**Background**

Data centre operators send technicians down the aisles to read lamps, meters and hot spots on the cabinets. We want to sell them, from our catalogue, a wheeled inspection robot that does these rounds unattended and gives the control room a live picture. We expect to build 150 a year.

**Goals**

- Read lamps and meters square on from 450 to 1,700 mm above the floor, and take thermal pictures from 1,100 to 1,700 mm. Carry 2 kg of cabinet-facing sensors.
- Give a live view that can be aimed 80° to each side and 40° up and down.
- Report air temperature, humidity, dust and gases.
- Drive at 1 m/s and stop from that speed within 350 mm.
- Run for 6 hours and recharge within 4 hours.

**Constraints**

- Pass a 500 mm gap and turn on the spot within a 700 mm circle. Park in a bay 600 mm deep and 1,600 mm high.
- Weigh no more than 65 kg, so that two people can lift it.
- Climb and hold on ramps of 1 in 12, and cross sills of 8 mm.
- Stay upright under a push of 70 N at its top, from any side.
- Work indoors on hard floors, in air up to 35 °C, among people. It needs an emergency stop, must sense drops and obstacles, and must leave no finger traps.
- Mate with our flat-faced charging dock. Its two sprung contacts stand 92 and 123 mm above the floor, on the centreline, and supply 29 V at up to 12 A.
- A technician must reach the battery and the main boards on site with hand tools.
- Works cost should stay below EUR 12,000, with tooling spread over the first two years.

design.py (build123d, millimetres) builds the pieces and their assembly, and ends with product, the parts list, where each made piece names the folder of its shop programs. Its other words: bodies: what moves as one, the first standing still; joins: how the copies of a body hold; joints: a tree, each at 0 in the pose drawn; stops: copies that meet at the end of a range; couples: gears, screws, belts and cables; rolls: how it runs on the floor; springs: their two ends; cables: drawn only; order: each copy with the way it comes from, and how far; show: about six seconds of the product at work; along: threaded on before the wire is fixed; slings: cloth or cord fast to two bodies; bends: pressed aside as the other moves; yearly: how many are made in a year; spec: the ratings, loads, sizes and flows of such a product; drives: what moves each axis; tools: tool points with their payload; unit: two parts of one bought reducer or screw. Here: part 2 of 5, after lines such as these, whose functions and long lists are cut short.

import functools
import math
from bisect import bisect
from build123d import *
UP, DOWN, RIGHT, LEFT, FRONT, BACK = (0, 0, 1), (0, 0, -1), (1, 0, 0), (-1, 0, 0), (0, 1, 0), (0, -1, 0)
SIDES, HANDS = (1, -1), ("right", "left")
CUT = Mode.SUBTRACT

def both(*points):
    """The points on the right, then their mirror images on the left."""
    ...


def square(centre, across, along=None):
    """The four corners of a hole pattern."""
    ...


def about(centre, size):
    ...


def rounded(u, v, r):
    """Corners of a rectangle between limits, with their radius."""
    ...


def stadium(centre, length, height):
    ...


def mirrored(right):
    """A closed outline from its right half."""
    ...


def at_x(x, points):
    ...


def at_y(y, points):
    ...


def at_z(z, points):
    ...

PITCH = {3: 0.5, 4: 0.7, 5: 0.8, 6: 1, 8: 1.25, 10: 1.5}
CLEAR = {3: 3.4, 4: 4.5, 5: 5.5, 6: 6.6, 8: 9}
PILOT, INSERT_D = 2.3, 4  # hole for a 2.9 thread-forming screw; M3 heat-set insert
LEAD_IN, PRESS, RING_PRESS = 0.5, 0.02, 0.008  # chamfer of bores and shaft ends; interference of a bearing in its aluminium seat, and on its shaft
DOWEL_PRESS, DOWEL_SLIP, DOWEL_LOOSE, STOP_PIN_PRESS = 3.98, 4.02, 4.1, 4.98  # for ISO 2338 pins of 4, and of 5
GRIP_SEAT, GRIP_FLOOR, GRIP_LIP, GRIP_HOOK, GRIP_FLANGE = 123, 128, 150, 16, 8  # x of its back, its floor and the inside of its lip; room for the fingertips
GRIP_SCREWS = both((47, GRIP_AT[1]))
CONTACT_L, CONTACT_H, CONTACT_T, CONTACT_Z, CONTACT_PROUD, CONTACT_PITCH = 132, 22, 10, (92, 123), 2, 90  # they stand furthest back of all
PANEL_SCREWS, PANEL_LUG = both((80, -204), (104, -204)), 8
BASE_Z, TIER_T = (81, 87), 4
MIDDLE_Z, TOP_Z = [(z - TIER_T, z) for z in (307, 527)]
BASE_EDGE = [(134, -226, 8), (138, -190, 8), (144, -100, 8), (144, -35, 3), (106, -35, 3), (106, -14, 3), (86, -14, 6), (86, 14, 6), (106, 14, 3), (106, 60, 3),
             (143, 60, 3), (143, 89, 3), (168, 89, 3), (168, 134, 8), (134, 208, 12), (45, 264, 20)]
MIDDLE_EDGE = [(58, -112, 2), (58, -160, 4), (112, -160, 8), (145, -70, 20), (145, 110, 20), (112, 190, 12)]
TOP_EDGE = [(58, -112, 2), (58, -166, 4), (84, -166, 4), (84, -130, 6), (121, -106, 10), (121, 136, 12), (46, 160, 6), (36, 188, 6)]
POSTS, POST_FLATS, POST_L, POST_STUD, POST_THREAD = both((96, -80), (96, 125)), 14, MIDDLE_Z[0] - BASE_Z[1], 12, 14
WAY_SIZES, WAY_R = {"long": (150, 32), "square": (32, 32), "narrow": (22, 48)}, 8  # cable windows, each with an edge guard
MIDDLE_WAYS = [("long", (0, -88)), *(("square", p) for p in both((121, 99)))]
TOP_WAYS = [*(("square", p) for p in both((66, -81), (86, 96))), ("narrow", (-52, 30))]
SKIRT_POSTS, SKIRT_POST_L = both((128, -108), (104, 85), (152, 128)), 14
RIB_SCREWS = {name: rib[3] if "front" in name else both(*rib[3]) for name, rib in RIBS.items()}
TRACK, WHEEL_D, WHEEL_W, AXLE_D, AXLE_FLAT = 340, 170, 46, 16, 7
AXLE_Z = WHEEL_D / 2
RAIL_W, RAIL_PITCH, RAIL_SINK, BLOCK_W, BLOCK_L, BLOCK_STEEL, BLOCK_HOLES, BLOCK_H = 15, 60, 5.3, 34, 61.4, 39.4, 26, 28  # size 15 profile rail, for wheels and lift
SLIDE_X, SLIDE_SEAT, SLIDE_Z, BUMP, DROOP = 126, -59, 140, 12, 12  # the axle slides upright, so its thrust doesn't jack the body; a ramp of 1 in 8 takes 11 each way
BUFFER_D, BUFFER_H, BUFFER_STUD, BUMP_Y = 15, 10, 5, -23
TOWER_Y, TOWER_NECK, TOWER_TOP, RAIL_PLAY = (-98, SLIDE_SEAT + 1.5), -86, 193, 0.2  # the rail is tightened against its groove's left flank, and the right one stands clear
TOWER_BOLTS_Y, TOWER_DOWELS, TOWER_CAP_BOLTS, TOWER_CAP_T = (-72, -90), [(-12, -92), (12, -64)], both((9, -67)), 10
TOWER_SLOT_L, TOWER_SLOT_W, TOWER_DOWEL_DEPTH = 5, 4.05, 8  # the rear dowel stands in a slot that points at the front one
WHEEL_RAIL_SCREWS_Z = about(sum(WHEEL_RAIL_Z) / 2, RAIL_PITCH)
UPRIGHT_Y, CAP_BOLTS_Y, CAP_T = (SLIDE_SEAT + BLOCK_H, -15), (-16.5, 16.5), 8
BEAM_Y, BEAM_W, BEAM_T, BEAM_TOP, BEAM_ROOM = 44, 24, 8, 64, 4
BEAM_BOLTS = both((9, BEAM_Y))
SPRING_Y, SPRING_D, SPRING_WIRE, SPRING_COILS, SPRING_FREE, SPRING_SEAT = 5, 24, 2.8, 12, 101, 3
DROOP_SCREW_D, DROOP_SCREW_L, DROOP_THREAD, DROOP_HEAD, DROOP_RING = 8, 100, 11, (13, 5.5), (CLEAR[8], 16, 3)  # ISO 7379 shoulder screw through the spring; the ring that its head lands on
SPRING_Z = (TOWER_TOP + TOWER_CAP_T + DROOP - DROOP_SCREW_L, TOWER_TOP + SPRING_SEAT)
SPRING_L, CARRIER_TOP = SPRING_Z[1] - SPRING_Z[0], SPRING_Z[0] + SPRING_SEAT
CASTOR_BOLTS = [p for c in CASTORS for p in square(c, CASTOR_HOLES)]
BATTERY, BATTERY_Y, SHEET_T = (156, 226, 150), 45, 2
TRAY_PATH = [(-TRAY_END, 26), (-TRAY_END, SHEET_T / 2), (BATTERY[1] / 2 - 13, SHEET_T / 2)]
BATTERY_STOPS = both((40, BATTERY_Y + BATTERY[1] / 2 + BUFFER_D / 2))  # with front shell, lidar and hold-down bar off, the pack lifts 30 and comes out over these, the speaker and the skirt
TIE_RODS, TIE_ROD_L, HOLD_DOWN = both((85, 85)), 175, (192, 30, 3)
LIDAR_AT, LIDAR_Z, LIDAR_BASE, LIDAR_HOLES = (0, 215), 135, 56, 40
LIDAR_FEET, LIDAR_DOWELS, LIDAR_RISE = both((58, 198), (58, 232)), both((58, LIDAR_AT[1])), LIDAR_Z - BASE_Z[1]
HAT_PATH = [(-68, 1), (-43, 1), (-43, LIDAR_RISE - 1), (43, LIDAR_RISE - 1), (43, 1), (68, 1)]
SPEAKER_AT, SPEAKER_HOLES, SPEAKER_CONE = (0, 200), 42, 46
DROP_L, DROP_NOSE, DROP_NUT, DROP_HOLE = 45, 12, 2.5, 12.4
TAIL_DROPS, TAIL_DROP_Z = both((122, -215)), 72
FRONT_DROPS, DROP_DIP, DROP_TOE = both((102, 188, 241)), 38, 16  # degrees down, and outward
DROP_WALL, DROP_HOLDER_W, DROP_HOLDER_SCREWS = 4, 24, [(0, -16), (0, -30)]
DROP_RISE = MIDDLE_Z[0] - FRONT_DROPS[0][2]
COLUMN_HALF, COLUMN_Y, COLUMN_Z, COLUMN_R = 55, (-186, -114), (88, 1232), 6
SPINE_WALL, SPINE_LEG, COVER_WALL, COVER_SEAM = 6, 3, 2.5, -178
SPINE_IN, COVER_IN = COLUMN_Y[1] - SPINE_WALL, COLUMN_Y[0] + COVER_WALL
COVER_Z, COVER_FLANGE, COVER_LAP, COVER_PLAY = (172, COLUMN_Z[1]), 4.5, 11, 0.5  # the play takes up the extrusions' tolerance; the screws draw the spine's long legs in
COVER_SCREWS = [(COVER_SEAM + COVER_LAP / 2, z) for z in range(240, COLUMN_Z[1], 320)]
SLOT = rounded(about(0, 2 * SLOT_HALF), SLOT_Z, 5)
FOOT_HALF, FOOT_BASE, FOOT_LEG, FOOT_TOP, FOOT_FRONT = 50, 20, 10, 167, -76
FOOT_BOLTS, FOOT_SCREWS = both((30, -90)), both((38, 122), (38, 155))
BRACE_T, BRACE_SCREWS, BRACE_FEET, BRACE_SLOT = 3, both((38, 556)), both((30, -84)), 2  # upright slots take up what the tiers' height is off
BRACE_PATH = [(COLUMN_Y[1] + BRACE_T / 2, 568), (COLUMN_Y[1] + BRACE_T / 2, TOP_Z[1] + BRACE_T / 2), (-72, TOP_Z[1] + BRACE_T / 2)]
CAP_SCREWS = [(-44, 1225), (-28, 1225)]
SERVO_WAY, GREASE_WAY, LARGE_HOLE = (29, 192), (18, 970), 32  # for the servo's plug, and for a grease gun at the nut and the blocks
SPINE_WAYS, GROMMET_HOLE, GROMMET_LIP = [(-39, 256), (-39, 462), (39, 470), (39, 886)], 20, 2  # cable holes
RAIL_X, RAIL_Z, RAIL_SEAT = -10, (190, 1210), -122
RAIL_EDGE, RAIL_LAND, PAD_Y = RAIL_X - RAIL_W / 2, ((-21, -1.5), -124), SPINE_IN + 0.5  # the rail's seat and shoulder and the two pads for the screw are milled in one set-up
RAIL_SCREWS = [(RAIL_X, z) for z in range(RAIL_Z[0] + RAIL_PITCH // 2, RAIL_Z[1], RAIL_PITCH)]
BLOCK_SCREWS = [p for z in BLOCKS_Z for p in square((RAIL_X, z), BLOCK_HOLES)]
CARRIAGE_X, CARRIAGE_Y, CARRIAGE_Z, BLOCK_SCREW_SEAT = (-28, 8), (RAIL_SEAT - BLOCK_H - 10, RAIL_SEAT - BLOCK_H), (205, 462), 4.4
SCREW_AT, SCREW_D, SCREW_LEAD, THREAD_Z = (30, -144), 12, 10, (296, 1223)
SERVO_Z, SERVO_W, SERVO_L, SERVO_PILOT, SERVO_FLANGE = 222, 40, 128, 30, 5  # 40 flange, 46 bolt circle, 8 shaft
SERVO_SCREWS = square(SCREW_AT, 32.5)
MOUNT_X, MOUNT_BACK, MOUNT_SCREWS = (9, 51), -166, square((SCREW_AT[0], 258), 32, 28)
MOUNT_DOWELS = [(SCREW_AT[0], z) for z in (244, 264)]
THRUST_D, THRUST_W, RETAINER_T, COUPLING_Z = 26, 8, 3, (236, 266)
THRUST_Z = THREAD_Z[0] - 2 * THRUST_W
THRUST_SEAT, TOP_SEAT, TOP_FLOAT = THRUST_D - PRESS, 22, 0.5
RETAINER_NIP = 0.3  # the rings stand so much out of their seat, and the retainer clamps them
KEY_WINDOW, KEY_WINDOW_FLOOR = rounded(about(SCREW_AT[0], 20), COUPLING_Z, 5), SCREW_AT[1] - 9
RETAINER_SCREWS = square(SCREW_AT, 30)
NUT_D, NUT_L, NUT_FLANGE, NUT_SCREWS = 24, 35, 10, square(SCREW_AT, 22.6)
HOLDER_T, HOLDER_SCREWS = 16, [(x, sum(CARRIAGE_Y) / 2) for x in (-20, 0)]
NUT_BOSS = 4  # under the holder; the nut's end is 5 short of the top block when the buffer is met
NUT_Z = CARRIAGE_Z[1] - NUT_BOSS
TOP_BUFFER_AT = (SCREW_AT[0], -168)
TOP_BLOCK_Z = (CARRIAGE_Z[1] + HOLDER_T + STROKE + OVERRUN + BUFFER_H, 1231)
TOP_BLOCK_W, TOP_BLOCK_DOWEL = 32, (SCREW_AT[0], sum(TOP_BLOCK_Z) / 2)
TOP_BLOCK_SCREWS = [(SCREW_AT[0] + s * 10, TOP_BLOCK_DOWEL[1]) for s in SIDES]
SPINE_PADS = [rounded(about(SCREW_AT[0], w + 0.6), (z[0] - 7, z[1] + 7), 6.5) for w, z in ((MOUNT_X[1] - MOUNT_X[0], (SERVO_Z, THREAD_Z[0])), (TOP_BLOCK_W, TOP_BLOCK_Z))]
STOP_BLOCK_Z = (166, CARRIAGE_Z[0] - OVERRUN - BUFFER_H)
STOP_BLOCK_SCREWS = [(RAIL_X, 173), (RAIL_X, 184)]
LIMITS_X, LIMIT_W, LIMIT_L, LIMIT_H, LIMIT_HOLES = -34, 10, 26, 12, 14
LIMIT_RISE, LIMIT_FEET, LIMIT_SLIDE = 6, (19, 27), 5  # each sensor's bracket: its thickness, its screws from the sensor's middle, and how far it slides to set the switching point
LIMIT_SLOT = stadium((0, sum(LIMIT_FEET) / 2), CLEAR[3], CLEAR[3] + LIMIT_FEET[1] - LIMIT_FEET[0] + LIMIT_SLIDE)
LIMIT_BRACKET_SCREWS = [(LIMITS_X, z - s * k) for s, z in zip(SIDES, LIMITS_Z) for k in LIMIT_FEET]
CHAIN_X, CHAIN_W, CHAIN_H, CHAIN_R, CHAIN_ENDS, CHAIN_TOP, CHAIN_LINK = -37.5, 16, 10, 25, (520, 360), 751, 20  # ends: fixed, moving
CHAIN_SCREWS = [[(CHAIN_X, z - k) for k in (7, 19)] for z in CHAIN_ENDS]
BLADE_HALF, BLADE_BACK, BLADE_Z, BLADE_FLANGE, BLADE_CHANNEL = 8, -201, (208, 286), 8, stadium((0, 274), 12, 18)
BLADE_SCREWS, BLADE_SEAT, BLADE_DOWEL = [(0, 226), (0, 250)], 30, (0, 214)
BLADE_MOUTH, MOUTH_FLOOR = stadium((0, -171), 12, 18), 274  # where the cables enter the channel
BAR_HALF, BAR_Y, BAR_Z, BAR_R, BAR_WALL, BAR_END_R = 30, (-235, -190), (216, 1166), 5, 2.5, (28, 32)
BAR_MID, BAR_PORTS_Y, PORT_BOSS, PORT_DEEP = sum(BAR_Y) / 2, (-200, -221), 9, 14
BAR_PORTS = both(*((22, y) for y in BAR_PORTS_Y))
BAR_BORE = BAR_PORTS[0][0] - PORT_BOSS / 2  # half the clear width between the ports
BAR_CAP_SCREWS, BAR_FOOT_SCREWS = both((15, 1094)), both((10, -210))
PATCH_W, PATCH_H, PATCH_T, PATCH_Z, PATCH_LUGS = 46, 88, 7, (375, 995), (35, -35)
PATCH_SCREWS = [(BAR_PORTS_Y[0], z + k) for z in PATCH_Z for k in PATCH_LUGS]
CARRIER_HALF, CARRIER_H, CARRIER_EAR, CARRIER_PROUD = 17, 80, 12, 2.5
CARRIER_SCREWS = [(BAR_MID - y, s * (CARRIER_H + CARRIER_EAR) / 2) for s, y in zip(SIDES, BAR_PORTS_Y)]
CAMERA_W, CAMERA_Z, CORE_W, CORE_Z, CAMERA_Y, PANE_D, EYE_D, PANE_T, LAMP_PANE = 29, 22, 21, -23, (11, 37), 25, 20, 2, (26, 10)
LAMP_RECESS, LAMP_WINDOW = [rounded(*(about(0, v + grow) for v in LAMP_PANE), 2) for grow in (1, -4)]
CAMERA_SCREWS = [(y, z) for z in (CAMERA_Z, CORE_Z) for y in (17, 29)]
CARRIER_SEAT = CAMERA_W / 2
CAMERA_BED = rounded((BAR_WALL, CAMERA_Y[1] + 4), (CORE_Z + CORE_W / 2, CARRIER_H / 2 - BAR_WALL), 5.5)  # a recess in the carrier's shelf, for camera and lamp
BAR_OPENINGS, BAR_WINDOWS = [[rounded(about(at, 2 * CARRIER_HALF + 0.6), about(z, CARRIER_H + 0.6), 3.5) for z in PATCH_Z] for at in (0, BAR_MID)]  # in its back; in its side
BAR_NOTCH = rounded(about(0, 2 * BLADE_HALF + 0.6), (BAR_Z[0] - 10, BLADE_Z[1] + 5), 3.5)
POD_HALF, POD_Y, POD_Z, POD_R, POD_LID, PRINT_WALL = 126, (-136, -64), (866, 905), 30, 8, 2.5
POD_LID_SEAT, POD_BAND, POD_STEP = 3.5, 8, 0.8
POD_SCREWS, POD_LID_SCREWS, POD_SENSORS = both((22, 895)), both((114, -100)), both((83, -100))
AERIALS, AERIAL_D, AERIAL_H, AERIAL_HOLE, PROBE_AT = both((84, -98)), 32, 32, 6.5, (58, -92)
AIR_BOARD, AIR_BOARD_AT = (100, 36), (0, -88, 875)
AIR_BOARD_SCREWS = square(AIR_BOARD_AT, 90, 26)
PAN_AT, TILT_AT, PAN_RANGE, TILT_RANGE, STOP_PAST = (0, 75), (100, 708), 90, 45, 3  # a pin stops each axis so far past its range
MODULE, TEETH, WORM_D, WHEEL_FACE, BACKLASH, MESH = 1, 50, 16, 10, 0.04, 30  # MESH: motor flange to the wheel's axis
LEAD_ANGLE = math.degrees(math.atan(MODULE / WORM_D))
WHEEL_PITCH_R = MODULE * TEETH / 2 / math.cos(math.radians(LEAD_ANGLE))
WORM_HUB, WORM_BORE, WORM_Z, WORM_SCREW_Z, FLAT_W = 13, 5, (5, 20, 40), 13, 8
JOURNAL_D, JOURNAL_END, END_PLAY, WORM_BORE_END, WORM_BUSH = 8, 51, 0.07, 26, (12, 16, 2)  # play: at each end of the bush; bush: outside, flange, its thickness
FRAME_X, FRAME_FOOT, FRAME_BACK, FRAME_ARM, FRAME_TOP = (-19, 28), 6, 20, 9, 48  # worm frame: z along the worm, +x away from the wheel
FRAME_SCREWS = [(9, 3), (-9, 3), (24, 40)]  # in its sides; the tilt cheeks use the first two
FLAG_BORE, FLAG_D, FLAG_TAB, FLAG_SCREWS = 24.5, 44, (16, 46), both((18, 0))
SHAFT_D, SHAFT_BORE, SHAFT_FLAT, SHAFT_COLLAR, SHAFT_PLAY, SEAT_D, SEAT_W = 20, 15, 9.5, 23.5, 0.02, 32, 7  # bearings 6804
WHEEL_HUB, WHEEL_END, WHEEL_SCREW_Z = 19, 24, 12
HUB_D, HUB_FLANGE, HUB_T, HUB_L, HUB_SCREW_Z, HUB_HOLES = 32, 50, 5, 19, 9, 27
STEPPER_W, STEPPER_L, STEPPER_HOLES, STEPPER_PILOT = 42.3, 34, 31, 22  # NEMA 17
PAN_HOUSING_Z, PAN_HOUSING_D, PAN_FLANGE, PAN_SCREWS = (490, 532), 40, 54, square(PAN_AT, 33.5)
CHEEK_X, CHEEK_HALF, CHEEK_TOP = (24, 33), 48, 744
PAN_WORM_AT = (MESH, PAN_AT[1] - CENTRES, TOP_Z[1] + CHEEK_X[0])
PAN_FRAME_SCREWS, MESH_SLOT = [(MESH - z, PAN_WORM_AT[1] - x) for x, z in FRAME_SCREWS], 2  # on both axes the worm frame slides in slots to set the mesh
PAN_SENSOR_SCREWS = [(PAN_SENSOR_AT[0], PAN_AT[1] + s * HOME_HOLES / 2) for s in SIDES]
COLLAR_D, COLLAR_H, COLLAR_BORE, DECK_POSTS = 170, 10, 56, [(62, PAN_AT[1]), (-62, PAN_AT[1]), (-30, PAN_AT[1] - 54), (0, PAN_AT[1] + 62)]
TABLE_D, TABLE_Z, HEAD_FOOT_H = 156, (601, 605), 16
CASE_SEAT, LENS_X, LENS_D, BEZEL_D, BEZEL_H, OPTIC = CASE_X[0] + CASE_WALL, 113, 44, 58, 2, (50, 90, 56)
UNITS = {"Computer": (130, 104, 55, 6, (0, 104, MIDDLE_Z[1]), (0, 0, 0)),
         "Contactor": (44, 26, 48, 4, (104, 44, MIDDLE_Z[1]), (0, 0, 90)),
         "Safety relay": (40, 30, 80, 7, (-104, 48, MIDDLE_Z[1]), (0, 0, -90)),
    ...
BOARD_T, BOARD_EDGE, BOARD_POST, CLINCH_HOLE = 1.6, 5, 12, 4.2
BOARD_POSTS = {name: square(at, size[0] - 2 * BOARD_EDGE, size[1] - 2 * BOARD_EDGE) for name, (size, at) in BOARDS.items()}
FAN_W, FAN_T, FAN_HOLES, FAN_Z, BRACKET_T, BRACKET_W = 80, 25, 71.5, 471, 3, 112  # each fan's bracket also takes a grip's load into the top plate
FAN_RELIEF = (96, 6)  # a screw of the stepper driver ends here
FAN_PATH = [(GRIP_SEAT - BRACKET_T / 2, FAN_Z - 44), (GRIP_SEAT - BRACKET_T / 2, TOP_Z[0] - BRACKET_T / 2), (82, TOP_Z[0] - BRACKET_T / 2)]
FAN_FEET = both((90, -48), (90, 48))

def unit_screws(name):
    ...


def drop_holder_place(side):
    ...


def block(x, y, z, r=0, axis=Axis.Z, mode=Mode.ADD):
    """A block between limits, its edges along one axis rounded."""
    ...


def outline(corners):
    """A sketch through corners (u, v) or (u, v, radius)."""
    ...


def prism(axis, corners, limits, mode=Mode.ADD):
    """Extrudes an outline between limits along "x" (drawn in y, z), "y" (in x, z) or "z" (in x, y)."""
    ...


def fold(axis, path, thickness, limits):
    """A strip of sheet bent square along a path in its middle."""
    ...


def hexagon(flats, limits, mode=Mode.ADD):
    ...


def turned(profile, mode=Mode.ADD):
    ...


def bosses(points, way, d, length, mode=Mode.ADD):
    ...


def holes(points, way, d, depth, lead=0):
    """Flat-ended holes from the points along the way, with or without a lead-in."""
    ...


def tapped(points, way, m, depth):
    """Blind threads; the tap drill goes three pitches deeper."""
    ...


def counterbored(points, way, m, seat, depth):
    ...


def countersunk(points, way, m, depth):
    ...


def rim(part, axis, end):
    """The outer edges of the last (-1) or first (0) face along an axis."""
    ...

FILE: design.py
def make_charging_bar():
    with BuildPart() as bar:
        block(about(0, CONTACT_L), about(0, CONTACT_H), (-CONTACT_T, 0), r=3)
        tapped(both((CONTACT_PITCH / 2, 0, 0)), DOWN, 4, 6.2)
    return bar.part


# ---------------------------------------------------------------- frame


def tier(edge, z, ways, bores):
    """A steel tier with its cable windows and its holes by diameter."""
    prism("z", mirrored(edge), (0, z[1] - z[0]))
    for size, at in ways:
        block(*map(about, at, WAY_SIZES[size]), (0, z[1] - z[0]), r=WAY_R, mode=CUT)
    for d, points in bores.items():
        holes([(*p[:2], 0) for p in points], UP, d, z[1] - z[0])


def screws_of(z, *sides):
    return [p for name in UNITS if UNITS[name][4][2] in z for p in unit_screws(name)] + [p for side in sides for p in RIB_SCREWS[side]]


def on_slides(*points):
    """Points beside a wheel's slide, for both wheels: the two share their pieces."""
    return [(s * SLIDE_X + x, y) for s in SIDES for x, y in points]


def on_place(place, points):
    return [tuple((place * Pos(p)).position) for p in points]


TOWER_BOLTS = on_slides(*((0, y) for y in TOWER_BOLTS_Y))
DROP_SCREWS = [p for s in SIDES for p in on_place(drop_holder_place(s), at_z(DROP_RISE - DROP_WALL, DROP_HOLDER_SCREWS))]


def make_base_plate():
    with BuildPart() as plate:
        tier(BASE_EDGE, BASE_Z, [], {
            3: square(SPEAKER_AT, SPEAKER_HOLES),
            DOWEL_PRESS: [*LIDAR_DOWELS, *on_slides(*TOWER_DOWELS)],
            4: [*SKIRT_POSTS, *LIDAR_FEET, *PANEL_SCREWS, *BATTERY_STOPS],
            6: [*CASTOR_BOLTS, *TIE_RODS],
            DROP_HOLE: TAIL_DROPS,
            CLEAR[6]: POSTS + TOWER_BOLTS,
            CLEAR[8]: FOOT_BOLTS,
            SPEAKER_CONE: [SPEAKER_AT]})
    return plate.part


def make_middle_plate():
    with BuildPart() as plate:
        tier(MIDDLE_EDGE, MIDDLE_Z, MIDDLE_WAYS, {
            CLINCH_HOLE: [*BOARD_POSTS["Power board"], *BOARD_POSTS["Chassis board"]],
            4: [*screws_of(MIDDLE_Z, "side lower", "rear lower", "front lower"), *DROP_SCREWS],
            CLEAR[6]: POSTS})
    return plate.part


def make_top_plate():
    with BuildPart() as plate:
        tier(TOP_EDGE, TOP_Z, TOP_WAYS, {
            3: PAN_SCREWS,
            CLEAR[3]: PAN_SENSOR_SCREWS,
            CLINCH_HOLE: BOARD_POSTS["Sonar board"],
            4: [*screws_of(TOP_Z, "rear upper", "front upper"), *DECK_POSTS, *FAN_FEET, *BRACE_FEET],
            CLEAR[6]: POSTS,
            PAN_HOUSING_D + 0.3: [PAN_AT]})
        for at in PAN_FRAME_SCREWS:
            prism("z", stadium(at, CLEAR[3], CLEAR[3] + MESH_SLOT), (0, TIER_T), CUT)
    return plate.part


def blank(shape, *sizes):
    """What the lathe makes of a turned piece."""
    with BuildPart() as part:
        shape(*sizes)
    return part.part


def post_blank():
    r, stud, corner = POST_FLATS / 2 - 0.2, 3, 1.5
    turned([(0, -POST_STUD), (stud - 0.7, -POST_STUD), (stud, 0.7 - POST_STUD), (stud, -2), (2.3, -2), (2.3, 0), (r, 0), (r + corner, corner),
            (r + corner, POST_L - corner), (r, POST_L), (0, POST_L)])


def make_post():
    with BuildPart() as post:
        post_blank()
        hexagon(POST_FLATS, (-POST_STUD, POST_L), Mode.INTERSECT)
        tapped([(0, 0, POST_L)], DOWN, 6, POST_THREAD)
    return post.part


def make_battery_tray():
    with BuildPart() as tray:
        fold("x", TRAY_PATH, SHEET_T, about(0, BATTERY[0]))
        block(about(0, HOLD_DOWN[0]), about(TIE_RODS[0][1] - BATTERY_Y, 24), (0, SHEET_T), r=5)
        holes([(x, y - BATTERY_Y, 0) for x, y in TIE_RODS], UP, CLEAR[6], SHEET_T)
    return tray.part


def make_hold_down():
    with BuildPart() as bar:
        block(about(0, HOLD_DOWN[0]), about(0, HOLD_DOWN[1]), (0, HOLD_DOWN[2]), r=6)
        holes([(x, 0, 0) for x, _ in TIE_RODS], UP, CLEAR[6], HOLD_DOWN[2])
    return bar.part


def make_lidar_bracket():
    with BuildPart() as bracket:
        fold("y", HAT_PATH, SHEET_T, about(LIDAR_AT[1], LIDAR_BASE))
        holes(at_z(0, LIDAR_FEET), UP, CLEAR[4], SHEET_T)
        holes(at_z(0, LIDAR_DOWELS), UP, DOWEL_LOOSE, SHEET_T)
        holes(at_z(LIDAR_RISE, square(LIDAR_AT, LIDAR_HOLES)), DOWN, CLEAR[3], SHEET_T)
    return bracket.part


def make_fan_bracket():
    with BuildPart() as bracket:
        fold("y", FAN_PATH, BRACKET_T, about(0, BRACKET_W))
        holes([(GRIP_SEAT, 0, FAN_Z)], LEFT, FAN_W - 4, BRACKET_T)
        holes(at_x(GRIP_SEAT, square((0, FAN_Z), FAN_HOLES)), LEFT, 4, BRACKET_T)
        holes(at_x(GRIP_SEAT, GRIP_SCREWS), LEFT, 5, BRACKET_T)
        holes(at_z(TOP_Z[0], [*FAN_FEET[:2], FAN_RELIEF]), DOWN, CLEAR[4], BRACKET_T)
    return bracket.part


DROP_BEAM = (0, math.cos(math.radians(DROP_DIP)), -math.sin(math.radians(DROP_DIP)))


def make_drop_holder():
    """Hangs a drop sensor under the middle plate; the origin is where the sensor's axis enters its seat."""
    _, ahead, down = DROP_BEAM
    on_seat = lambda up, out: (out * ahead - up * down, out * down + up * ahead)
    (web, knee), (face, chin) = on_seat(12, 0), on_seat(12, DROP_WALL)
    with BuildPart() as holder:
        prism("x", [on_seat(-12, 0), on_seat(-12, DROP_WALL), (face, chin), (face + 2, knee + 2), (face + 2, DROP_RISE), (-36, DROP_RISE), (-36, DROP_RISE - DROP_WALL),
                    (web, DROP_RISE - DROP_WALL, 12), (web, knee)], about(0, DROP_HOLDER_W))
        holes([(0, 0, 0)], DROP_BEAM, DROP_HOLE, DROP_WALL)
        holes(at_z(DROP_RISE, DROP_HOLDER_SCREWS), DOWN, CLEAR[4], DROP_WALL)
    return holder.part


# ---------------------------------------------------------------- suspension


def make_wheel_carrier():
    """Holds a hub motor's axle and rides on a guide block. Its upright meets the buffer, and its foot takes the beam."""
    (back, face), jaw, seat = UPRIGHT_Y, AXLE_Z - AXLE_FLAT + 0.3, AXLE_D / 2
    (heel, toe), top = about(BEAM_Y, BEAM_W), TOWER_TOP - BUFFER_H - BUMP
    with BuildPart() as carrier:
        prism("x", [(back, jaw), (-seat, jaw), (-seat, AXLE_Z + seat, seat), (seat, AXLE_Z + seat, seat), (seat, jaw), (heel, jaw, 5.5), (heel, BEAM_TOP), (toe, BEAM_TOP),
                    (toe, AXLE_Z + seat, 8), (SPRING_Y + SPRING_D, CARRIER_TOP, 8), (face, CARRIER_TOP, 5.5), (face, top), (back, top)], about(0, BLOCK_W))
        holes([(0, SPRING_Y, CARRIER_TOP)], DOWN, SPRING_D + 1, SPRING_SEAT)
        tapped([(0, SPRING_Y, SPRING_Z[0])], DOWN, 6, DROOP_THREAD + 2)
        holes(at_y(back, square((0, SLIDE_Z), BLOCK_HOLES)), FRONT, CLEAR[4], face - back)
        tapped([*((0, y, jaw) for y in CAP_BOLTS_Y), *at_z(BEAM_TOP, BEAM_BOLTS)], UP, 6, 14)
    return carrier.part


def make_axle_beam():
    """Its clearance holes take up what the two rails are off, before the bolts are tightened."""
    with BuildPart() as beam:
        block(about(0, 2 * SLIDE_X + BLOCK_W), about(BEAM_Y, BEAM_W), (0, BEAM_T), r=4)
        holes(at_z(0, on_slides(*BEAM_BOLTS)), UP, CLEAR[6], BEAM_T)
    return beam.part


def make_axle_cap():
    """Presses on the flat of the motor's axle and so takes its torque."""
    with BuildPart() as cap:
        block(about(0, 26), about(0, 52), (0, CAP_T), r=4)
        holes([(0, y, 0) for y in CAP_BOLTS_Y], UP, CLEAR[6], CAP_T)
    return cap.part


RAIL_GROOVE = rounded((-RAIL_W / 2, RAIL_W / 2 + RAIL_PLAY), (BASE_Z[1] - 8, TOWER_TOP + 8), 5.5)
TOWER_SLOT_PLANE = Plane((*TOWER_DOWELS[0], BASE_Z[1]), x_dir=Vector(TOWER_DOWELS[1]) - Vector(TOWER_DOWELS[0]), z_dir=UP)


def make_spring_tower():
    """Carries a wheel's rail in a groove, and stands on two dowels: a reamed hole places it, and a slot sets the wheel's toe."""
    (back, face), floor = TOWER_Y, BASE_Z[1]
    with BuildPart() as tower:
        prism("x", [(back, floor), (face, floor), (face, TOWER_TOP), (TOWER_NECK, TOWER_TOP), (back, floor + 26, 10)], about(0, BLOCK_W))
        prism("y", RAIL_GROOVE, (SLIDE_SEAT, face), CUT)
        tapped([(0, SLIDE_SEAT, z) for z in WHEEL_RAIL_SCREWS_Z], BACK, 4, 8)
        tapped([(0, y, floor) for y in TOWER_BOLTS_Y], UP, 6, 12)
        holes(at_z(floor, TOWER_DOWELS[1:]), UP, DOWEL_SLIP, TOWER_DOWEL_DEPTH)
        extrude(TOWER_SLOT_PLANE * outline(stadium((0, 0), TOWER_SLOT_L, TOWER_SLOT_W)), amount=TOWER_DOWEL_DEPTH, dir=UP, mode=CUT)
        tapped(at_z(TOWER_TOP, TOWER_CAP_BOLTS), DOWN, 6, 12)
    return tower.part


def make_spring_cap():
    """Seats the spring's upper end, the bump buffer and the ring that ends the droop, so a wheel unit holds together off the robot too."""
    with BuildPart() as cap:
        block(about(0, BLOCK_W), (TOWER_NECK, SPRING_Y + BLOCK_W / 2), (0, TOWER_CAP_T), r=4)
        holes([(0, SPRING_Y, 0)], UP, SPRING_D + 1, SPRING_SEAT)
        holes([(0, SPRING_Y, TOWER_CAP_T)], DOWN, DROOP_RING[1] + 0.5, DROOP_RING[2])
        holes([(0, SPRING_Y, 0)], UP, CLEAR[DROOP_SCREW_D], TOWER_CAP_T)
        holes([(0, BUMP_Y, 0)], UP, 4, TOWER_CAP_T)
        holes(at_z(0, TOWER_CAP_BOLTS), UP, CLEAR[6], TOWER_CAP_T)
    return cap.part


def make_spring():
    with BuildPart() as spring:
        turned([(SPRING_D / 2 - SPRING_WIRE, 0), (SPRING_D / 2, 0), (SPRING_D / 2, SPRING_L), (SPRING_D / 2 - SPRING_WIRE, SPRING_L)])
    return spring.part


# ---------------------------------------------------------------- column and lift

LEG_IN, LAP = COLUMN_HALF - SPINE_LEG, COLUMN_HALF - SPINE_LEG - COVER_PLAY
SPINE_SECTION = [*mirrored([(LEG_IN, SPINE_IN, 0.6), (LEG_IN, COVER_SEAM), (COLUMN_HALF, COVER_SEAM), (COLUMN_HALF, COLUMN_Y[1], COLUMN_R)]),
                 (RAIL_LAND[0][0], SPINE_IN), (RAIL_LAND[0][0], RAIL_LAND[1]), (RAIL_LAND[0][1], RAIL_LAND[1]), (RAIL_LAND[0][1], SPINE_IN)]
COVER_SECTION = mirrored([(COLUMN_HALF, COLUMN_Y[0], COLUMN_R), (COLUMN_HALF, COVER_SEAM), (LAP, COVER_SEAM), (LAP, COVER_SEAM + COVER_LAP, 1.5), (LAP - COVER_FLANGE, COVER_SEAM + COVER_LAP),
                          (LAP - COVER_FLANGE, COVER_IN, 1)])
RAIL_BED = rounded((RAIL_EDGE, RAIL_EDGE + 20), (COLUMN_Z[0] - 8, COLUMN_Z[1] + 8), 6.5)
SPINE_DOWELS = [*MOUNT_DOWELS, TOP_BLOCK_DOWEL]

def make_spine():
    face = COLUMN_Y[1]
    with BuildPart() as spine:
        prism("z", SPINE_SECTION, COLUMN_Z)
        prism("y", RAIL_BED, (RAIL_LAND[1], RAIL_SEAT), CUT)
        for pad in SPINE_PADS:
            prism("y", pad, (SPINE_IN, PAD_Y), CUT)
        holes(at_y(face, SPINE_DOWELS), BACK, DOWEL_PRESS, SPINE_WALL)
        holes(at_y(face, [*LIMIT_BRACKET_SCREWS, *CHAIN_SCREWS[0]]), BACK, 3, SPINE_WALL)
        holes(at_y(face, RAIL_SCREWS), BACK, 4, face - RAIL_SEAT)
        holes(at_y(face, [*FOOT_SCREWS, *BRACE_SCREWS, *POD_SCREWS]), BACK, 5, SPINE_WALL)
        holes(at_y(face, [*MOUNT_SCREWS, *TOP_BLOCK_SCREWS, *STOP_BLOCK_SCREWS]), BACK, CLEAR[4], face - RAIL_SEAT)
        holes(at_y(face, CAP_SCREWS), BACK, CLEAR[3], SPINE_WALL)
        holes(at_y(face, [SERVO_WAY, GREASE_WAY]), BACK, LARGE_HOLE, SPINE_WALL)
        holes(at_y(face, SPINE_WAYS), BACK, GROMMET_HOLE, SPINE_WALL)
        for s in SIDES:
            countersunk(at_x(s * COLUMN_HALF, COVER_SCREWS), (-s, 0, 0), 3, SPINE_LEG)
    return spine.part


def make_column_cover():
    with BuildPart() as cover:
        prism("z", COVER_SECTION, COVER_Z)
        prism("y", SLOT, (COLUMN_Y[0], COVER_IN), CUT)
        for s in SIDES:
            holes(at_x(s * LAP, COVER_SCREWS), (-s, 0, 0), 3, COVER_FLANGE)
    return cover.part


def make_column_cap():
    (back, face), top = COLUMN_Y, COLUMN_Z[1]
    r = (face - back) / 2
    with BuildPart() as cap:
        prism("x", [(back, top - 10), (face, top - 10), (face, top + r, r), (back, top + r, r)], about(0, 2 * COLUMN_HALF))
        fillet([e for e in cap.edges() if abs(e.center().X) > COLUMN_HALF - 0.1 and e.center().Z > top - 9], COLUMN_R)
        block((-60, 60), COLUMN_Y, (top - 10, top), mode=CUT)
        inner = r - SPINE_WALL
        prism("x", [(back + SPINE_WALL, top), (face - SPINE_WALL, top), (face - SPINE_WALL, top + inner, inner), (back + SPINE_WALL, top + inner, inner)], about(0, 2 * (COLUMN_HALF - SPINE_WALL)), CUT)
        block((-50, -22), (SPINE_IN - 10, SPINE_IN), (top - 14, top + 22))  # lug for the two screws
        block((-44, 6), (COVER_IN + 0.3, COVER_IN + 4), (top - 8, top + 6))  # tongue behind the cover
        holes(at_y(SPINE_IN, CAP_SCREWS), BACK, INSERT_D, 7)
    return cap.part


def make_column_foot():
    face, floor = COLUMN_Y[1], BASE_Z[1]
    with BuildPart() as foot:
        block(about(0, 2 * FOOT_HALF), (face, FOOT_FRONT), (floor, floor + FOOT_BASE))
        block(about(0, 2 * FOOT_HALF), (face, face + FOOT_LEG), (floor, FOOT_TOP))
        holes(at_z(floor, FOOT_BOLTS), UP, 8, FOOT_BASE)
        holes(at_y(face, FOOT_SCREWS), FRONT, CLEAR[5], FOOT_LEG)
    return foot.part


def make_column_brace():
    with BuildPart() as brace:
        fold("x", BRACE_PATH, BRACE_T, about(0, 96))
        for at in BRACE_SCREWS:
            prism("y", stadium(at, CLEAR[5], CLEAR[5] + BRACE_SLOT), (COLUMN_Y[1], COLUMN_Y[1] + BRACE_T), CUT)
        holes(at_z(TOP_Z[1], BRACE_FEET), UP, CLEAR[4], BRACE_T)
    return brace.part


def make_motor_mount():
    """Holds the servo below and the screw's thrust bearings above"""
    top = THREAD_Z[0] - RETAINER_NIP
    with BuildPart() as mount:
        block(MOUNT_X, (MOUNT_BACK, PAD_Y), (SERVO_Z, top), r=2)
        holes([(*SCREW_AT, SERVO_Z)], UP, SERVO_PILOT, THRUST_Z - SERVO_Z - 8, LEAD_IN)
        holes([(*SCREW_AT, top)], DOWN, THRUST_SEAT, top - THRUST_Z, LEAD_IN)
        holes([(*SCREW_AT, THRUST_Z)], DOWN, 22, 8)
        prism("y", KEY_WINDOW, (MOUNT_BACK, KEY_WINDOW_FLOOR), CUT)  # a key reaches the coupling here
        tapped(at_z(SERVO_Z, SERVO_SCREWS), UP, 4, 9)
        tapped(at_z(top, RETAINER_SCREWS), DOWN, 3, 7)
        tapped(at_y(PAD_Y, MOUNT_SCREWS), BACK, 4, 8)
        holes(at_y(PAD_Y, MOUNT_DOWELS), BACK, DOWEL_SLIP, 7)
    return mount.part


def make_bearing_retainer():
    with BuildPart() as retainer:
        block(about(0, 40), about(0, 40), (0, RETAINER_T), r=4)
        holes([(0, 0, 0)], UP, 21, RETAINER_T)
        holes([(x - SCREW_AT[0], y - SCREW_AT[1], 0) for x, y in RETAINER_SCREWS], UP, CLEAR[3], RETAINER_T)
    return retainer.part


def make_top_block():
    """The screw's upper bearing floats in it"""
    with BuildPart() as top:
        block(about(SCREW_AT[0], TOP_BLOCK_W), (TOP_BUFFER_AT[1] - 9, PAD_Y), TOP_BLOCK_Z, r=2)
        holes([(*SCREW_AT, TOP_BLOCK_Z[1])], DOWN, TOP_SEAT, TOP_BLOCK_Z[1] - THREAD_Z[1] + TOP_FLOAT, LEAD_IN)
        holes([(*SCREW_AT, TOP_BLOCK_Z[0])], UP, 20, TOP_BLOCK_Z[1] - TOP_BLOCK_Z[0])
        holes([(*TOP_BUFFER_AT, TOP_BLOCK_Z[0])], UP, 4, TOP_BLOCK_Z[1] - TOP_BLOCK_Z[0])
        tapped(at_y(PAD_Y, TOP_BLOCK_SCREWS), BACK, 4, 8)
        holes(at_y(PAD_Y, [TOP_BLOCK_DOWEL]), BACK, DOWEL_SLIP, 7)
    return top.part


def make_stop_block():
    """Carries the lower buffer and backs the rail's end"""
    with BuildPart() as stop:
        block((RAIL_EDGE, RAIL_EDGE + 20), (CARRIAGE_Y[0] - 5, RAIL_SEAT), STOP_BLOCK_Z, r=2)
        tapped(at_y(RAIL_SEAT, STOP_BLOCK_SCREWS), BACK, 4, 9.5)
        tapped([(RAIL_X, sum(CARRIAGE_Y) / 2, STOP_BLOCK_Z[1])], DOWN, 4, 7)
    return stop.part


def make_limit_bracket():
    """Brings a limit sensor out beside the guide blocks, and slides along the spine to set it"""
    with BuildPart() as bracket:
        block(about(0, LIMIT_W), (-LIMIT_RISE, 0), (-LIMIT_HOLES / 2 - 3.5, LIMIT_FEET[1] + LIMIT_SLIDE + 2), r=2, axis=Axis.Y)
        holes([(0, 0, s * LIMIT_HOLES / 2) for s in SIDES], BACK, 3, LIMIT_RISE)
        prism("y", LIMIT_SLOT, (-LIMIT_RISE, 0), CUT)
    return bracket.part


def make_carriage():
    (x0, x1), (z0, z1), wing, thick = CARRIAGE_X, CARRIAGE_Z, (CHAIN_ENDS[1] - 28, CHAIN_ENDS[1]), CARRIAGE_Y[1] - CARRIAGE_Y[0]
    with BuildPart() as carriage:
        prism("y", [(x0, z0, 2), (x1, z0, 2), (x1, z1, 1), (x0, z1, 1), (x0, wing[1], 5.5), (CHAIN_X - 8, wing[1], 3), (CHAIN_X - 8, wing[0], 3), (x0, wing[0], 5.5)], CARRIAGE_Y)
        counterbored(at_y(CARRIAGE_Y[0], BLOCK_SCREWS), FRONT, 4, BLOCK_SCREW_SEAT, thick)
        holes(at_y(CARRIAGE_Y[0], BLADE_SCREWS), FRONT, 6, thick)
        holes(at_y(CARRIAGE_Y[0], [BLADE_DOWEL]), FRONT, DOWEL_PRESS, thick)
        holes(at_y(CARRIAGE_Y[0], CHAIN_SCREWS[1]), FRONT, 3, thick)
        tapped(at_z(z1, HOLDER_SCREWS), DOWN, 5, 11)
    return carriage.part


def make_nut_holder():
    z, (x, y) = CARRIAGE_Z[1], SCREW_AT
    with BuildPart() as holder:
        prism("z", [(CARRIAGE_X[0], -146, 3), (CARRIAGE_X[0], -164, 3), (10, -164, 6), (18, -177, 4), (x + 16, -177, 4), (x + 16, y + 16, 4), (x - 18, y + 16, 4), (x - 18, -146, 5.5)], (z, z + HOLDER_T))
        block((x - 18, x + 16), about(y, 32), (NUT_Z, z), r=4)
        holes([(x, y, NUT_Z)], UP, NUT_D, NUT_BOSS + HOLDER_T, LEAD_IN)
        tapped(at_z(NUT_Z, NUT_SCREWS), UP, 4, 12)
        counterbored(at_z(z + HOLDER_T, HOLDER_SCREWS), DOWN, 5, 5.4, HOLDER_T)
    return holder.part


def make_blade():
    """Reaches from the carriage through the slot; the bar stands on its flange"""
    (low, high), root = BLADE_Z, CARRIAGE_Y[0]
    with BuildPart() as blade:
        block(about(0, 2 * BLADE_HALF), (BLADE_BACK, root), BLADE_Z)
        prism("z", mirrored([(BLADE_HALF, root), (BLADE_HALF, BAR_Y[1] - 3, 5.5), (BAR_HALF - 3, BAR_Y[1] - 3, 3), (BAR_HALF - 3, BAR_PORTS_Y[1] - 6, 3)]), (low, low + BLADE_FLANGE))
        prism("y", BLADE_CHANNEL, (BLADE_BACK, root), CUT)
        prism("z", BLADE_MOUTH, (MOUTH_FLOOR, high), CUT)
        counterbored(at_y(BLADE_BACK, BLADE_SCREWS), FRONT, 6, BLADE_SEAT, root - BLADE_BACK)
        holes(at_y(root, [BLADE_DOWEL]), BACK, DOWEL_SLIP, 10)
        holes(at_z(low, BAR_PORTS), UP, CLEAR[5], BLADE_FLANGE)
        holes(at_z(low, BAR_FOOT_SCREWS), UP, 3, BLADE_FLANGE)
    return blade.part


def bar_outline(inset=0):
    return mirrored([(BAR_HALF - inset, BAR_Y[0] + inset, BAR_R - inset), (BAR_HALF - inset, BAR_Y[1] - inset, BAR_R - inset)])


def bar_section(limits):
    """An extruded tube with four screw ports."""
    prism("z", bar_outline(), limits)
    prism("z", bar_outline(BAR_WALL), limits, CUT)
    for x, y in BAR_PORTS:
        wall, tip = math.copysign(BAR_HALF - 1, x), x - math.copysign(PORT_BOSS / 2, x)
        prism("z", [(wall, y - PORT_BOSS / 2), (tip, y - PORT_BOSS / 2, PORT_BOSS / 2), (tip, y + PORT_BOSS / 2, PORT_BOSS / 2), (wall, y + PORT_BOSS / 2)], limits)
    holes(at_z(limits[0], BAR_PORTS), UP, 5 - PITCH[5], limits[1] - limits[0])


CARRIER_PLACES = [Pos(-BAR_HALF, BAR_MID, z) * Rot(0, 0, -90) for z in PATCH_Z]


def make_bar_tube():
    """Its foot is milled square, so that it stands parallel to the column."""
    back, face = BAR_Y
    with BuildPart() as tube:
        bar_section(BAR_Z)
        holes(at_z(BAR_Z[0], BAR_PORTS), UP, 5, PORT_DEEP)
        prism("y", BAR_NOTCH, (face - BAR_WALL, face), CUT)
        for opening, window, place in zip(BAR_OPENINGS, BAR_WINDOWS, CARRIER_PLACES):
            prism("y", opening, (back, back + BAR_WALL), CUT)
            prism("x", window, (-BAR_HALF, -BAR_BORE), CUT)
            holes(on_place(place, at_y(0, CARRIER_SCREWS)), RIGHT, 3, BAR_HALF - BAR_BORE)
        countersunk(at_x(BAR_HALF, PATCH_SCREWS), LEFT, 3, BAR_HALF - BAR_BORE)
        countersunk(at_y(back, BAR_CAP_SCREWS), FRONT, 3, BAR_WALL)
    return tube.part


def bar_end(z, r, way):
    """The rounded end of the bar, from z up (1) or down (-1)."""
    back, face = BAR_Y
    with BuildPart() as end:
        prism("x", [(back, z - way * 10), (face, z - way * 10), (face, z + way * r), (back, z + way * r, r)], about(0, 2 * BAR_HALF))
        fillet([e for e in end.edges() if abs(e.center().X) > BAR_HALF - 0.1 and (e.center().Z - z) * way > -9 and e.center().Y < face - 0.1], BAR_R)
        prism("z", bar_outline(), (z, z + way * (r + 1)), Mode.INTERSECT)
        inner = r - PRINT_WALL
        prism("x", [(back + PRINT_WALL, z), (face - PRINT_WALL, z), (face - PRINT_WALL, z + way * inner), (back + PRINT_WALL, z + way * inner, inner)], about(0, 2 * (BAR_HALF - PRINT_WALL)), CUT)
    return end.part


def make_bar_top_cap():
    inside, top = BAR_Y[0] + BAR_WALL, BAR_Z[1]
    with BuildPart() as cap:
        add(bar_end(top, BAR_END_R[1], 1))
        block((-21, 21), (inside, inside + 7), (BAR_CAP_SCREWS[0][1] - 8, top + 2))  # tongue for the two screws and the Ethernet switch
        block((-21, 21), (inside - 1, inside + 7), (top, top + 9))
        block((-15, 15), (BAR_Y[1] - BAR_WALL - 3, BAR_Y[1] - BAR_WALL - 0.3), (top - 8, top + 1))
        block((-15, 15), (BAR_Y[1] - BAR_WALL - 3, BAR_Y[1] - 1), (top, top + 9))
        holes(at_y(inside, BAR_CAP_SCREWS), FRONT, INSERT_D, 7)
    return cap.part


def make_bar_bottom_cap():
    floor = BAR_Z[0] - BAR_END_R[0]
    with BuildPart() as cap:
        add(bar_end(BAR_Z[0], BAR_END_R[0], -1))
        block((-14.5, 14.5), (BAR_Y[1] - 3, BAR_Y[1]), (BLADE_Z[0] - 0.3, BAR_Z[0]), mode=CUT)
        bosses(at_z(floor + 2, BAR_FOOT_SCREWS), UP, 10, BLADE_Z[0] - floor - 2)
        counterbored(at_z(floor, BAR_FOOT_SCREWS), UP, 3, BLADE_Z[0] - floor - 4, BLADE_Z[0] - floor)
    return cap.part


def make_bar_cover():
    """A raised patch on the bar's back; the cameras' leads are stowed behind it. Two screws through the bar's right side hold its lugs."""
    back, side = BAR_Y[0], CARRIER_HALF
    with BuildPart() as cover:
        block(about(0, PATCH_W), (back - PATCH_T, back), about(0, PATCH_H), r=4, axis=Axis.Y)
        chamfer(rim(cover, Axis.Y, 0), 1)
        block(about(0, 2 * side), (back, back + BAR_WALL), about(0, CARRIER_H), r=3.5, axis=Axis.Y)
        block(about(0, 2 * side - 5), (back - PATCH_T + PRINT_WALL, back + BAR_WALL), about(0, CARRIER_H - 24), r=3, axis=Axis.Y, mode=CUT)
        for z in PATCH_LUGS:
            block((side - 8, side), (back, BAR_PORTS_Y[0] + 5), about(z, 10), r=3.5, axis=Axis.Y)
        holes([(side, BAR_PORTS_Y[0], z) for z in PATCH_LUGS], LEFT, INSERT_D, 8)
    return cover.part


def make_camera_carrier():
    """Holds a camera, its lamp and a second sensor, each behind a window of its own, and leads their heat through its ears into the bar.
    They look along -y, and y = 0 is the bar's side"""
    face, wall = -CARRIER_PROUD, BAR_WALL
    with BuildPart() as carrier:
        block(about(0, 2 * CARRIER_HALF), (face, 0), about(0, CARRIER_H + 2 * CARRIER_EAR), r=3.5, axis=Axis.Y)
        block(about(0, 2 * CARRIER_HALF), (0, CAMERA_Y[1] - 2), about(0, CARRIER_H), r=3.5, axis=Axis.Y)
        block((-CARRIER_HALF, CORE_W / 2), (wall, CAMERA_Y[1]), about(0, CARRIER_H), mode=CUT)
        prism("x", CAMERA_BED, (CORE_W / 2, CARRIER_SEAT), CUT)
        for z, d in ((CAMERA_Z, PANE_D), (CORE_Z, EYE_D)):
            holes([(0, face, z)], FRONT, d + 1, PANE_T)
            holes([(0, face, z)], FRONT, d - 4, wall - face)
        prism("y", LAMP_RECESS, (face, face + PANE_T), CUT)
        prism("y", LAMP_WINDOW, (face, wall), CUT)
        countersunk(at_x(CARRIER_HALF, CAMERA_SCREWS), LEFT, 3, CARRIER_HALF - CORE_W / 2)
        holes(at_y(face, CARRIER_SCREWS), FRONT, CLEAR[3], CARRIER_PROUD)
    return carrier.part


def pod_outline(inset=0):
    half, r, notch = POD_HALF - inset, POD_R - inset, COLUMN_HALF + 0.5 + inset
    return mirrored([(notch, COLUMN_Y[1] + inset), (notch, POD_Y[0] + inset), (half, POD_Y[0] + inset, r), (half, POD_Y[1] - inset, r)])


def make_pod():
    (low, high), face = POD_Z, COLUMN_Y[1]
    floor = low + PRINT_WALL
    with BuildPart() as pod:
        prism("z", pod_outline(POD_STEP), POD_Z)
        fillet([e for e in rim(pod, Axis.Z, 0) if abs(e.center().X) > COLUMN_HALF + 2 or e.center().Y > face + 2], 1.5)
        prism("z", pod_outline(), (low + POD_BAND, high))
        prism("z", pod_outline(PRINT_WALL), (floor, high), CUT)
        block((-28, 28), (face, face + 4), (high - 20, high))
        bosses(at_z(floor, AIR_BOARD_SCREWS), UP, 7, AIR_BOARD_AT[2] - floor)
        holes(at_z(AIR_BOARD_AT[2], AIR_BOARD_SCREWS), DOWN, PILOT, AIR_BOARD_AT[2] - low)
        bosses(at_z(floor, POD_LID_SCREWS), UP, 11, high - floor)
        counterbored(at_z(low, POD_LID_SCREWS), UP, 3, high - low - POD_LID_SEAT, high - low)
        holes(at_y(face, POD_SCREWS), FRONT, CLEAR[5], 4)
        holes(at_y(POD_Y[1], POD_SCREWS), BACK, 10, PRINT_WALL)  # key holes, which also let the air in
        holes(at_y(face, SPINE_WAYS[-1:]), FRONT, GROMMET_HOLE + 2 * GROMMET_LIP + 0.6, PRINT_WALL)
        for x, _ in both(*((x, 0) for x in range(48, 93, 8))):  # vents
            prism("y", stadium((x, (low + POD_BAND + high) / 2), 3, 22), (POD_Y[1] - PRINT_WALL - 0.5, POD_Y[1]), CUT)
    return pod.part


def make_pod_lid():
    low = POD_Z[1]
    with BuildPart() as lid:
        prism("z", pod_outline(), (low, low + POD_LID))
        fillet([e for e in rim(lid, Axis.Z, -1) if abs(e.center().X) > COLUMN_HALF + 1 or e.center().Y > COLUMN_Y[1] + 1], 4)
        prism("z", pod_outline(4), (low, low + POD_LID - 3), CUT)
        bosses(at_z(low, POD_LID_SCREWS), UP, 9, POD_LID - 2)
        holes(at_z(low, POD_LID_SCREWS), UP, PILOT, POD_LID - 1.5)
        holes(at_z(low, [*AERIALS, PROBE_AT]), UP, AERIAL_HOLE, POD_LID)
    return lid.part


# ---------------------------------------------------------------- pan and tilt


def worm_blank():
    (start, neck, end), bore, hub, tip = WORM_Z, WORM_BORE / 2, WORM_HUB / 2, WORM_D / 2 + MODULE
    shoulder, journal, groove, drilled = end - END_PLAY, (JOURNAL_D - SHAFT_PLAY) / 2, FRAME_TOP + END_PLAY, WORM_BORE_END + 1
    turned([(bore, start + 0.3), (bore + 0.3, start), (hub - 0.3, start), (hub, start + 0.3), (hub, neck), (tip - 1.5, neck), (tip, neck + 1.5), (tip, shoulder - 1.5), (tip - 1.5, shoulder),
            (journal, shoulder), (journal, groove), (3, groove), (3, groove + 0.75), (journal, groove + 0.75), (journal, JOURNAL_END - LEAD_IN), (journal - LEAD_IN, JOURNAL_END),  # DIN 6799 groove 6
            (0, JOURNAL_END), (0, drilled + (bore - 0.1) * math.tan(math.radians(20))), (bore - 0.1, drilled), (bore - 0.1, WORM_BORE_END), (bore, WORM_BORE_END)])


def make_worm():
    """Right-handed, one start; z = 0 is the motor's flange. A bush carries its far end."""
    lead, flank = math.pi * MODULE, math.tan(math.radians(20))
    root, rim_r = WORM_D / 2 - 1.25 * MODULE, WORM_D / 2 + 1.2 * MODULE
    half = lambda r: lead / 4 + (r - WORM_D / 2) * flank
    gap = Plane.XZ * outline([(root, -half(root)), (rim_r, -half(rim_r)), (rim_r, half(rim_r)), (root, half(root))])
    groove = Solid.sweep(gap, Wire([Edge.make_helix(lead, lead, WORM_D / 2)]), is_frenet=True)
    with BuildPart() as worm:
        worm_blank()
        for k in range(-4, 4):
            add(groove.moved(Pos(0, 0, MESH + k * lead)), mode=CUT)
        holes([(0, 0, WORM_SCREW_Z)], BACK, 3, WORM_HUB)
    return worm.part


def wheel_blank():
    r, tip, face = SHAFT_D / 2, WHEEL_PITCH_R + MODULE, WHEEL_FACE / 2
    turned([(r, LEAD_IN - face), (r + LEAD_IN, -face), (tip, -face), (tip, face), (HUB_D / 2, face), (HUB_D / 2, WHEEL_HUB - LEAD_IN), (HUB_D / 2 - LEAD_IN, WHEEL_HUB),
            (SHAFT_COLLAR / 2, WHEEL_HUB), (SHAFT_COLLAR / 2, WHEEL_END), (r + LEAD_IN, WHEEL_END), (r, WHEEL_END - LEAD_IN)])


def wheel_teeth(z):
    """The involute outline at height z; a tooth stands on +x at z = 0."""
    pressure = math.radians(20)
    base, twist = WHEEL_PITCH_R * math.cos(pressure), z * math.tan(math.radians(LEAD_ANGLE)) / WHEEL_PITCH_R
    involute = lambda a: math.tan(a) - a
    half = lambda r: math.pi / 2 / TEETH - BACKLASH / 2 / WHEEL_PITCH_R + involute(pressure) - involute(math.acos(base / r))
    point = lambda r, a: Vector(r * math.cos(a), r * math.sin(a), z)
    radii, edges = (WHEEL_PITCH_R - 1.25 * MODULE, WHEEL_PITCH_R, WHEEL_PITCH_R + MODULE + 0.1), []
    for k in range(TEETH):
        a = twist + 2 * math.pi * k / TEETH
        rise, fall = [point(r, a - half(r)) for r in radii], [point(r, a + half(r)) for r in radii[::-1]]
        edges += [Edge.make_three_point_arc(*rise), Edge.make_line(rise[-1], fall[0]), Edge.make_three_point_arc(*fall),
                  Edge.make_line(fall[-1], point(radii[0], a + 2 * math.pi / TEETH - half(radii[0])))]
    return Wire(edges)


def make_worm_wheel():
    """Hobbed at the worm's lead angle"""
    reach = WHEEL_FACE / 2 + 1
    teeth = Solid.make_loft([wheel_teeth(-reach), wheel_teeth(reach)], ruled=True)
    with BuildPart() as wheel:
        wheel_blank()
        add(teeth.fuse(Solid.make_cylinder(HUB_D / 2 + 1, WHEEL_END + 1)), mode=Mode.INTERSECT)
        holes([(0, 0, WHEEL_SCREW_Z)], BACK, 4, HUB_D)
        holes(at_z(-WHEEL_FACE / 2, FLAG_SCREWS), UP, 3, WHEEL_FACE)
    return wheel.part


def make_home_flag():
    """Screwed to a worm wheel; its tab covers the home sensor at one end of the range, and on the tilt axis meets the stop pins"""
    with BuildPart() as flag:
        bosses([(0, 0, 0)], UP, FLAG_D, SHEET_T)
        block(about(0, FLAG_TAB[0]), (0, FLAG_TAB[1]), (0, SHEET_T), r=2)
        holes([(0, 0, 0)], UP, FLAG_BORE, SHEET_T)
        holes(at_z(0, FLAG_SCREWS), UP, CLEAR[3], SHEET_T)
    return flag.part


def make_worm_frame():
    """Holds a stepper on its foot and the worm's bush in its arm; pan and tilt share it"""
    wide, arm = about(0, 2 * CHEEK_X[0]), (WORM_Z[2] + WORM_BUSH[2], FRAME_TOP)
    with BuildPart() as frame:
        block(FRAME_X, wide, (0, FRAME_FOOT))
        block((FRAME_BACK, FRAME_X[1]), wide, (0, FRAME_TOP))
        block((LEAD_IN - FRAME_ARM, FRAME_BACK), about(0, 2 * FRAME_ARM), arm)
        holes([(0, 0, 0)], UP, STEPPER_PILOT, FRAME_FOOT, LEAD_IN)
        holes(at_z(0, square((0, 0), STEPPER_HOLES)), UP, CLEAR[3], FRAME_FOOT)
        holes([(0, 0, arm[0])], UP, WORM_BUSH[0], arm[1] - arm[0])
        for s in SIDES:
            tapped(at_y(s * CHEEK_X[0], FRAME_SCREWS), (0, -s, 0), 3, 6)
    return frame.part


def hub_blank():
    r = SHAFT_D / 2
    turned([(r, LEAD_IN), (r + LEAD_IN, 0), (HUB_FLANGE / 2 - LEAD_IN, 0), (HUB_FLANGE / 2, LEAD_IN), (HUB_FLANGE / 2, HUB_T), (HUB_D / 2, HUB_T),
            (HUB_D / 2, HUB_L - LEAD_IN), (HUB_D / 2 - LEAD_IN, HUB_L), (r + LEAD_IN, HUB_L), (r, HUB_L - LEAD_IN)])


def make_hub():
    """Carries the turntable or a camera case on a shaft's flat"""
    with BuildPart() as hub:
        hub_blank()
        holes(at_z(0, square((0, 0), HUB_HOLES)), UP, 4, HUB_T)
        holes([(0, 0, HUB_SCREW_Z)], BACK, 4, HUB_D)
    return hub.part


def shaft_blank(steps):
    """A hollow shaft from (diameter, from, to) steps, with a lead-in at each end of shaft and bore."""
    (first, low, _), (last, _, high), bore = steps[0], steps[-1], SHAFT_BORE / 2
    outside = [(d / 2, z) for d, start, end in steps for z in (start, end)][1:-1]
    turned([(bore, low + LEAD_IN), (bore + LEAD_IN, low), (first / 2 - LEAD_IN, low), (first / 2, low + LEAD_IN), *outside,
            (last / 2, high - LEAD_IN), (last / 2 - LEAD_IN, high), (bore + LEAD_IN, high), (bore, high - LEAD_IN)])


SLIP = SHAFT_D - SHAFT_PLAY
PAN_COLLAR_TOP, CLIP_GROOVE = PAN_WORM_AT[2] - WHEEL_FACE / 2, 1.3
PAN_STEPS = [(SLIP, PAN_HOUSING_Z[0] - 5, PAN_HOUSING_Z[0] - CLIP_GROOVE), (19, PAN_HOUSING_Z[0] - CLIP_GROOVE, PAN_HOUSING_Z[0]), (SHAFT_D, *PAN_HOUSING_Z),
             (SHAFT_COLLAR, PAN_HOUSING_Z[1], PAN_COLLAR_TOP), (SLIP, PAN_COLLAR_TOP, TABLE_Z[0] - 1)]  # DIN 471 groove for 20
PAN_FLATS = [about(z, FLAT_W) for z in (PAN_WORM_AT[2] + WHEEL_SCREW_Z, TABLE_Z[0] - HUB_SCREW_Z)]
TILT_END, TILT_SEAT = CASE_SEAT + HUB_L, CHEEK_X[0] + SEAT_W
TILT_STEPS = [(SLIP, -TILT_END, -TILT_SEAT), (SHAFT_D, -TILT_SEAT, -CHEEK_X[0]), (SHAFT_COLLAR, -CHEEK_X[0], -WHEEL_FACE / 2), (SHAFT_D, -WHEEL_FACE / 2, TILT_SEAT), (SLIP, TILT_SEAT, TILT_END)]
TILT_FLATS = [about(z, FLAT_W) for z in (WHEEL_SCREW_Z, CASE_SEAT + HUB_SCREW_Z, -CASE_SEAT - HUB_SCREW_Z)]
WINDOW_AT, WINDOW_SIZE = (0, -(CHEEK_X[0] + WHEEL_FACE / 2) / 2), (9, 15)

TILT_WINDOW = stadium(WINDOW_AT, *WINDOW_SIZE)


def make_pan_shaft():
    with BuildPart() as shaft:
        shaft_blank(PAN_STEPS)
        for flat in PAN_FLATS:
            block((-SHAFT_D, SHAFT_D), (-SHAFT_D, -SHAFT_FLAT), flat, mode=CUT)
    return shaft.part


def make_tilt_shaft():
    with BuildPart() as shaft:
        shaft_blank(TILT_STEPS)
        for flat in TILT_FLATS:
            block((-SHAFT_D, SHAFT_D), (-SHAFT_D, -SHAFT_FLAT), flat, mode=CUT)
        prism("x", TILT_WINDOW, (-SHAFT_D, 0), CUT)  # the cables enter here
    return shaft.part


def pan_housing_blank():
    (low, high), seat, r = PAN_HOUSING_Z, (SEAT_D - PRESS) / 2, PAN_HOUSING_D / 2
    turned([(seat, low + LEAD_IN), (seat + LEAD_IN, low), (r - LEAD_IN, low), (r, low + LEAD_IN), (r, TOP_Z[1]), (PAN_FLANGE / 2, TOP_Z[1]), (PAN_FLANGE / 2, high - LEAD_IN),
            (PAN_FLANGE / 2 - LEAD_IN, high), (seat + LEAD_IN, high), (seat, high - LEAD_IN), (seat, high - SEAT_W), (seat - 1.5, high - SEAT_W), (seat - 1.5, low + SEAT_W), (seat, low + SEAT_W)])


def make_pan_housing():
    with BuildPart() as housing:
        pan_housing_blank()
        holes([(x - PAN_AT[0], y - PAN_AT[1], PAN_HOUSING_Z[1]) for x, y in PAN_SCREWS], DOWN, CLEAR[3], PAN_HOUSING_Z[1] - TOP_Z[1])
    return housing.part
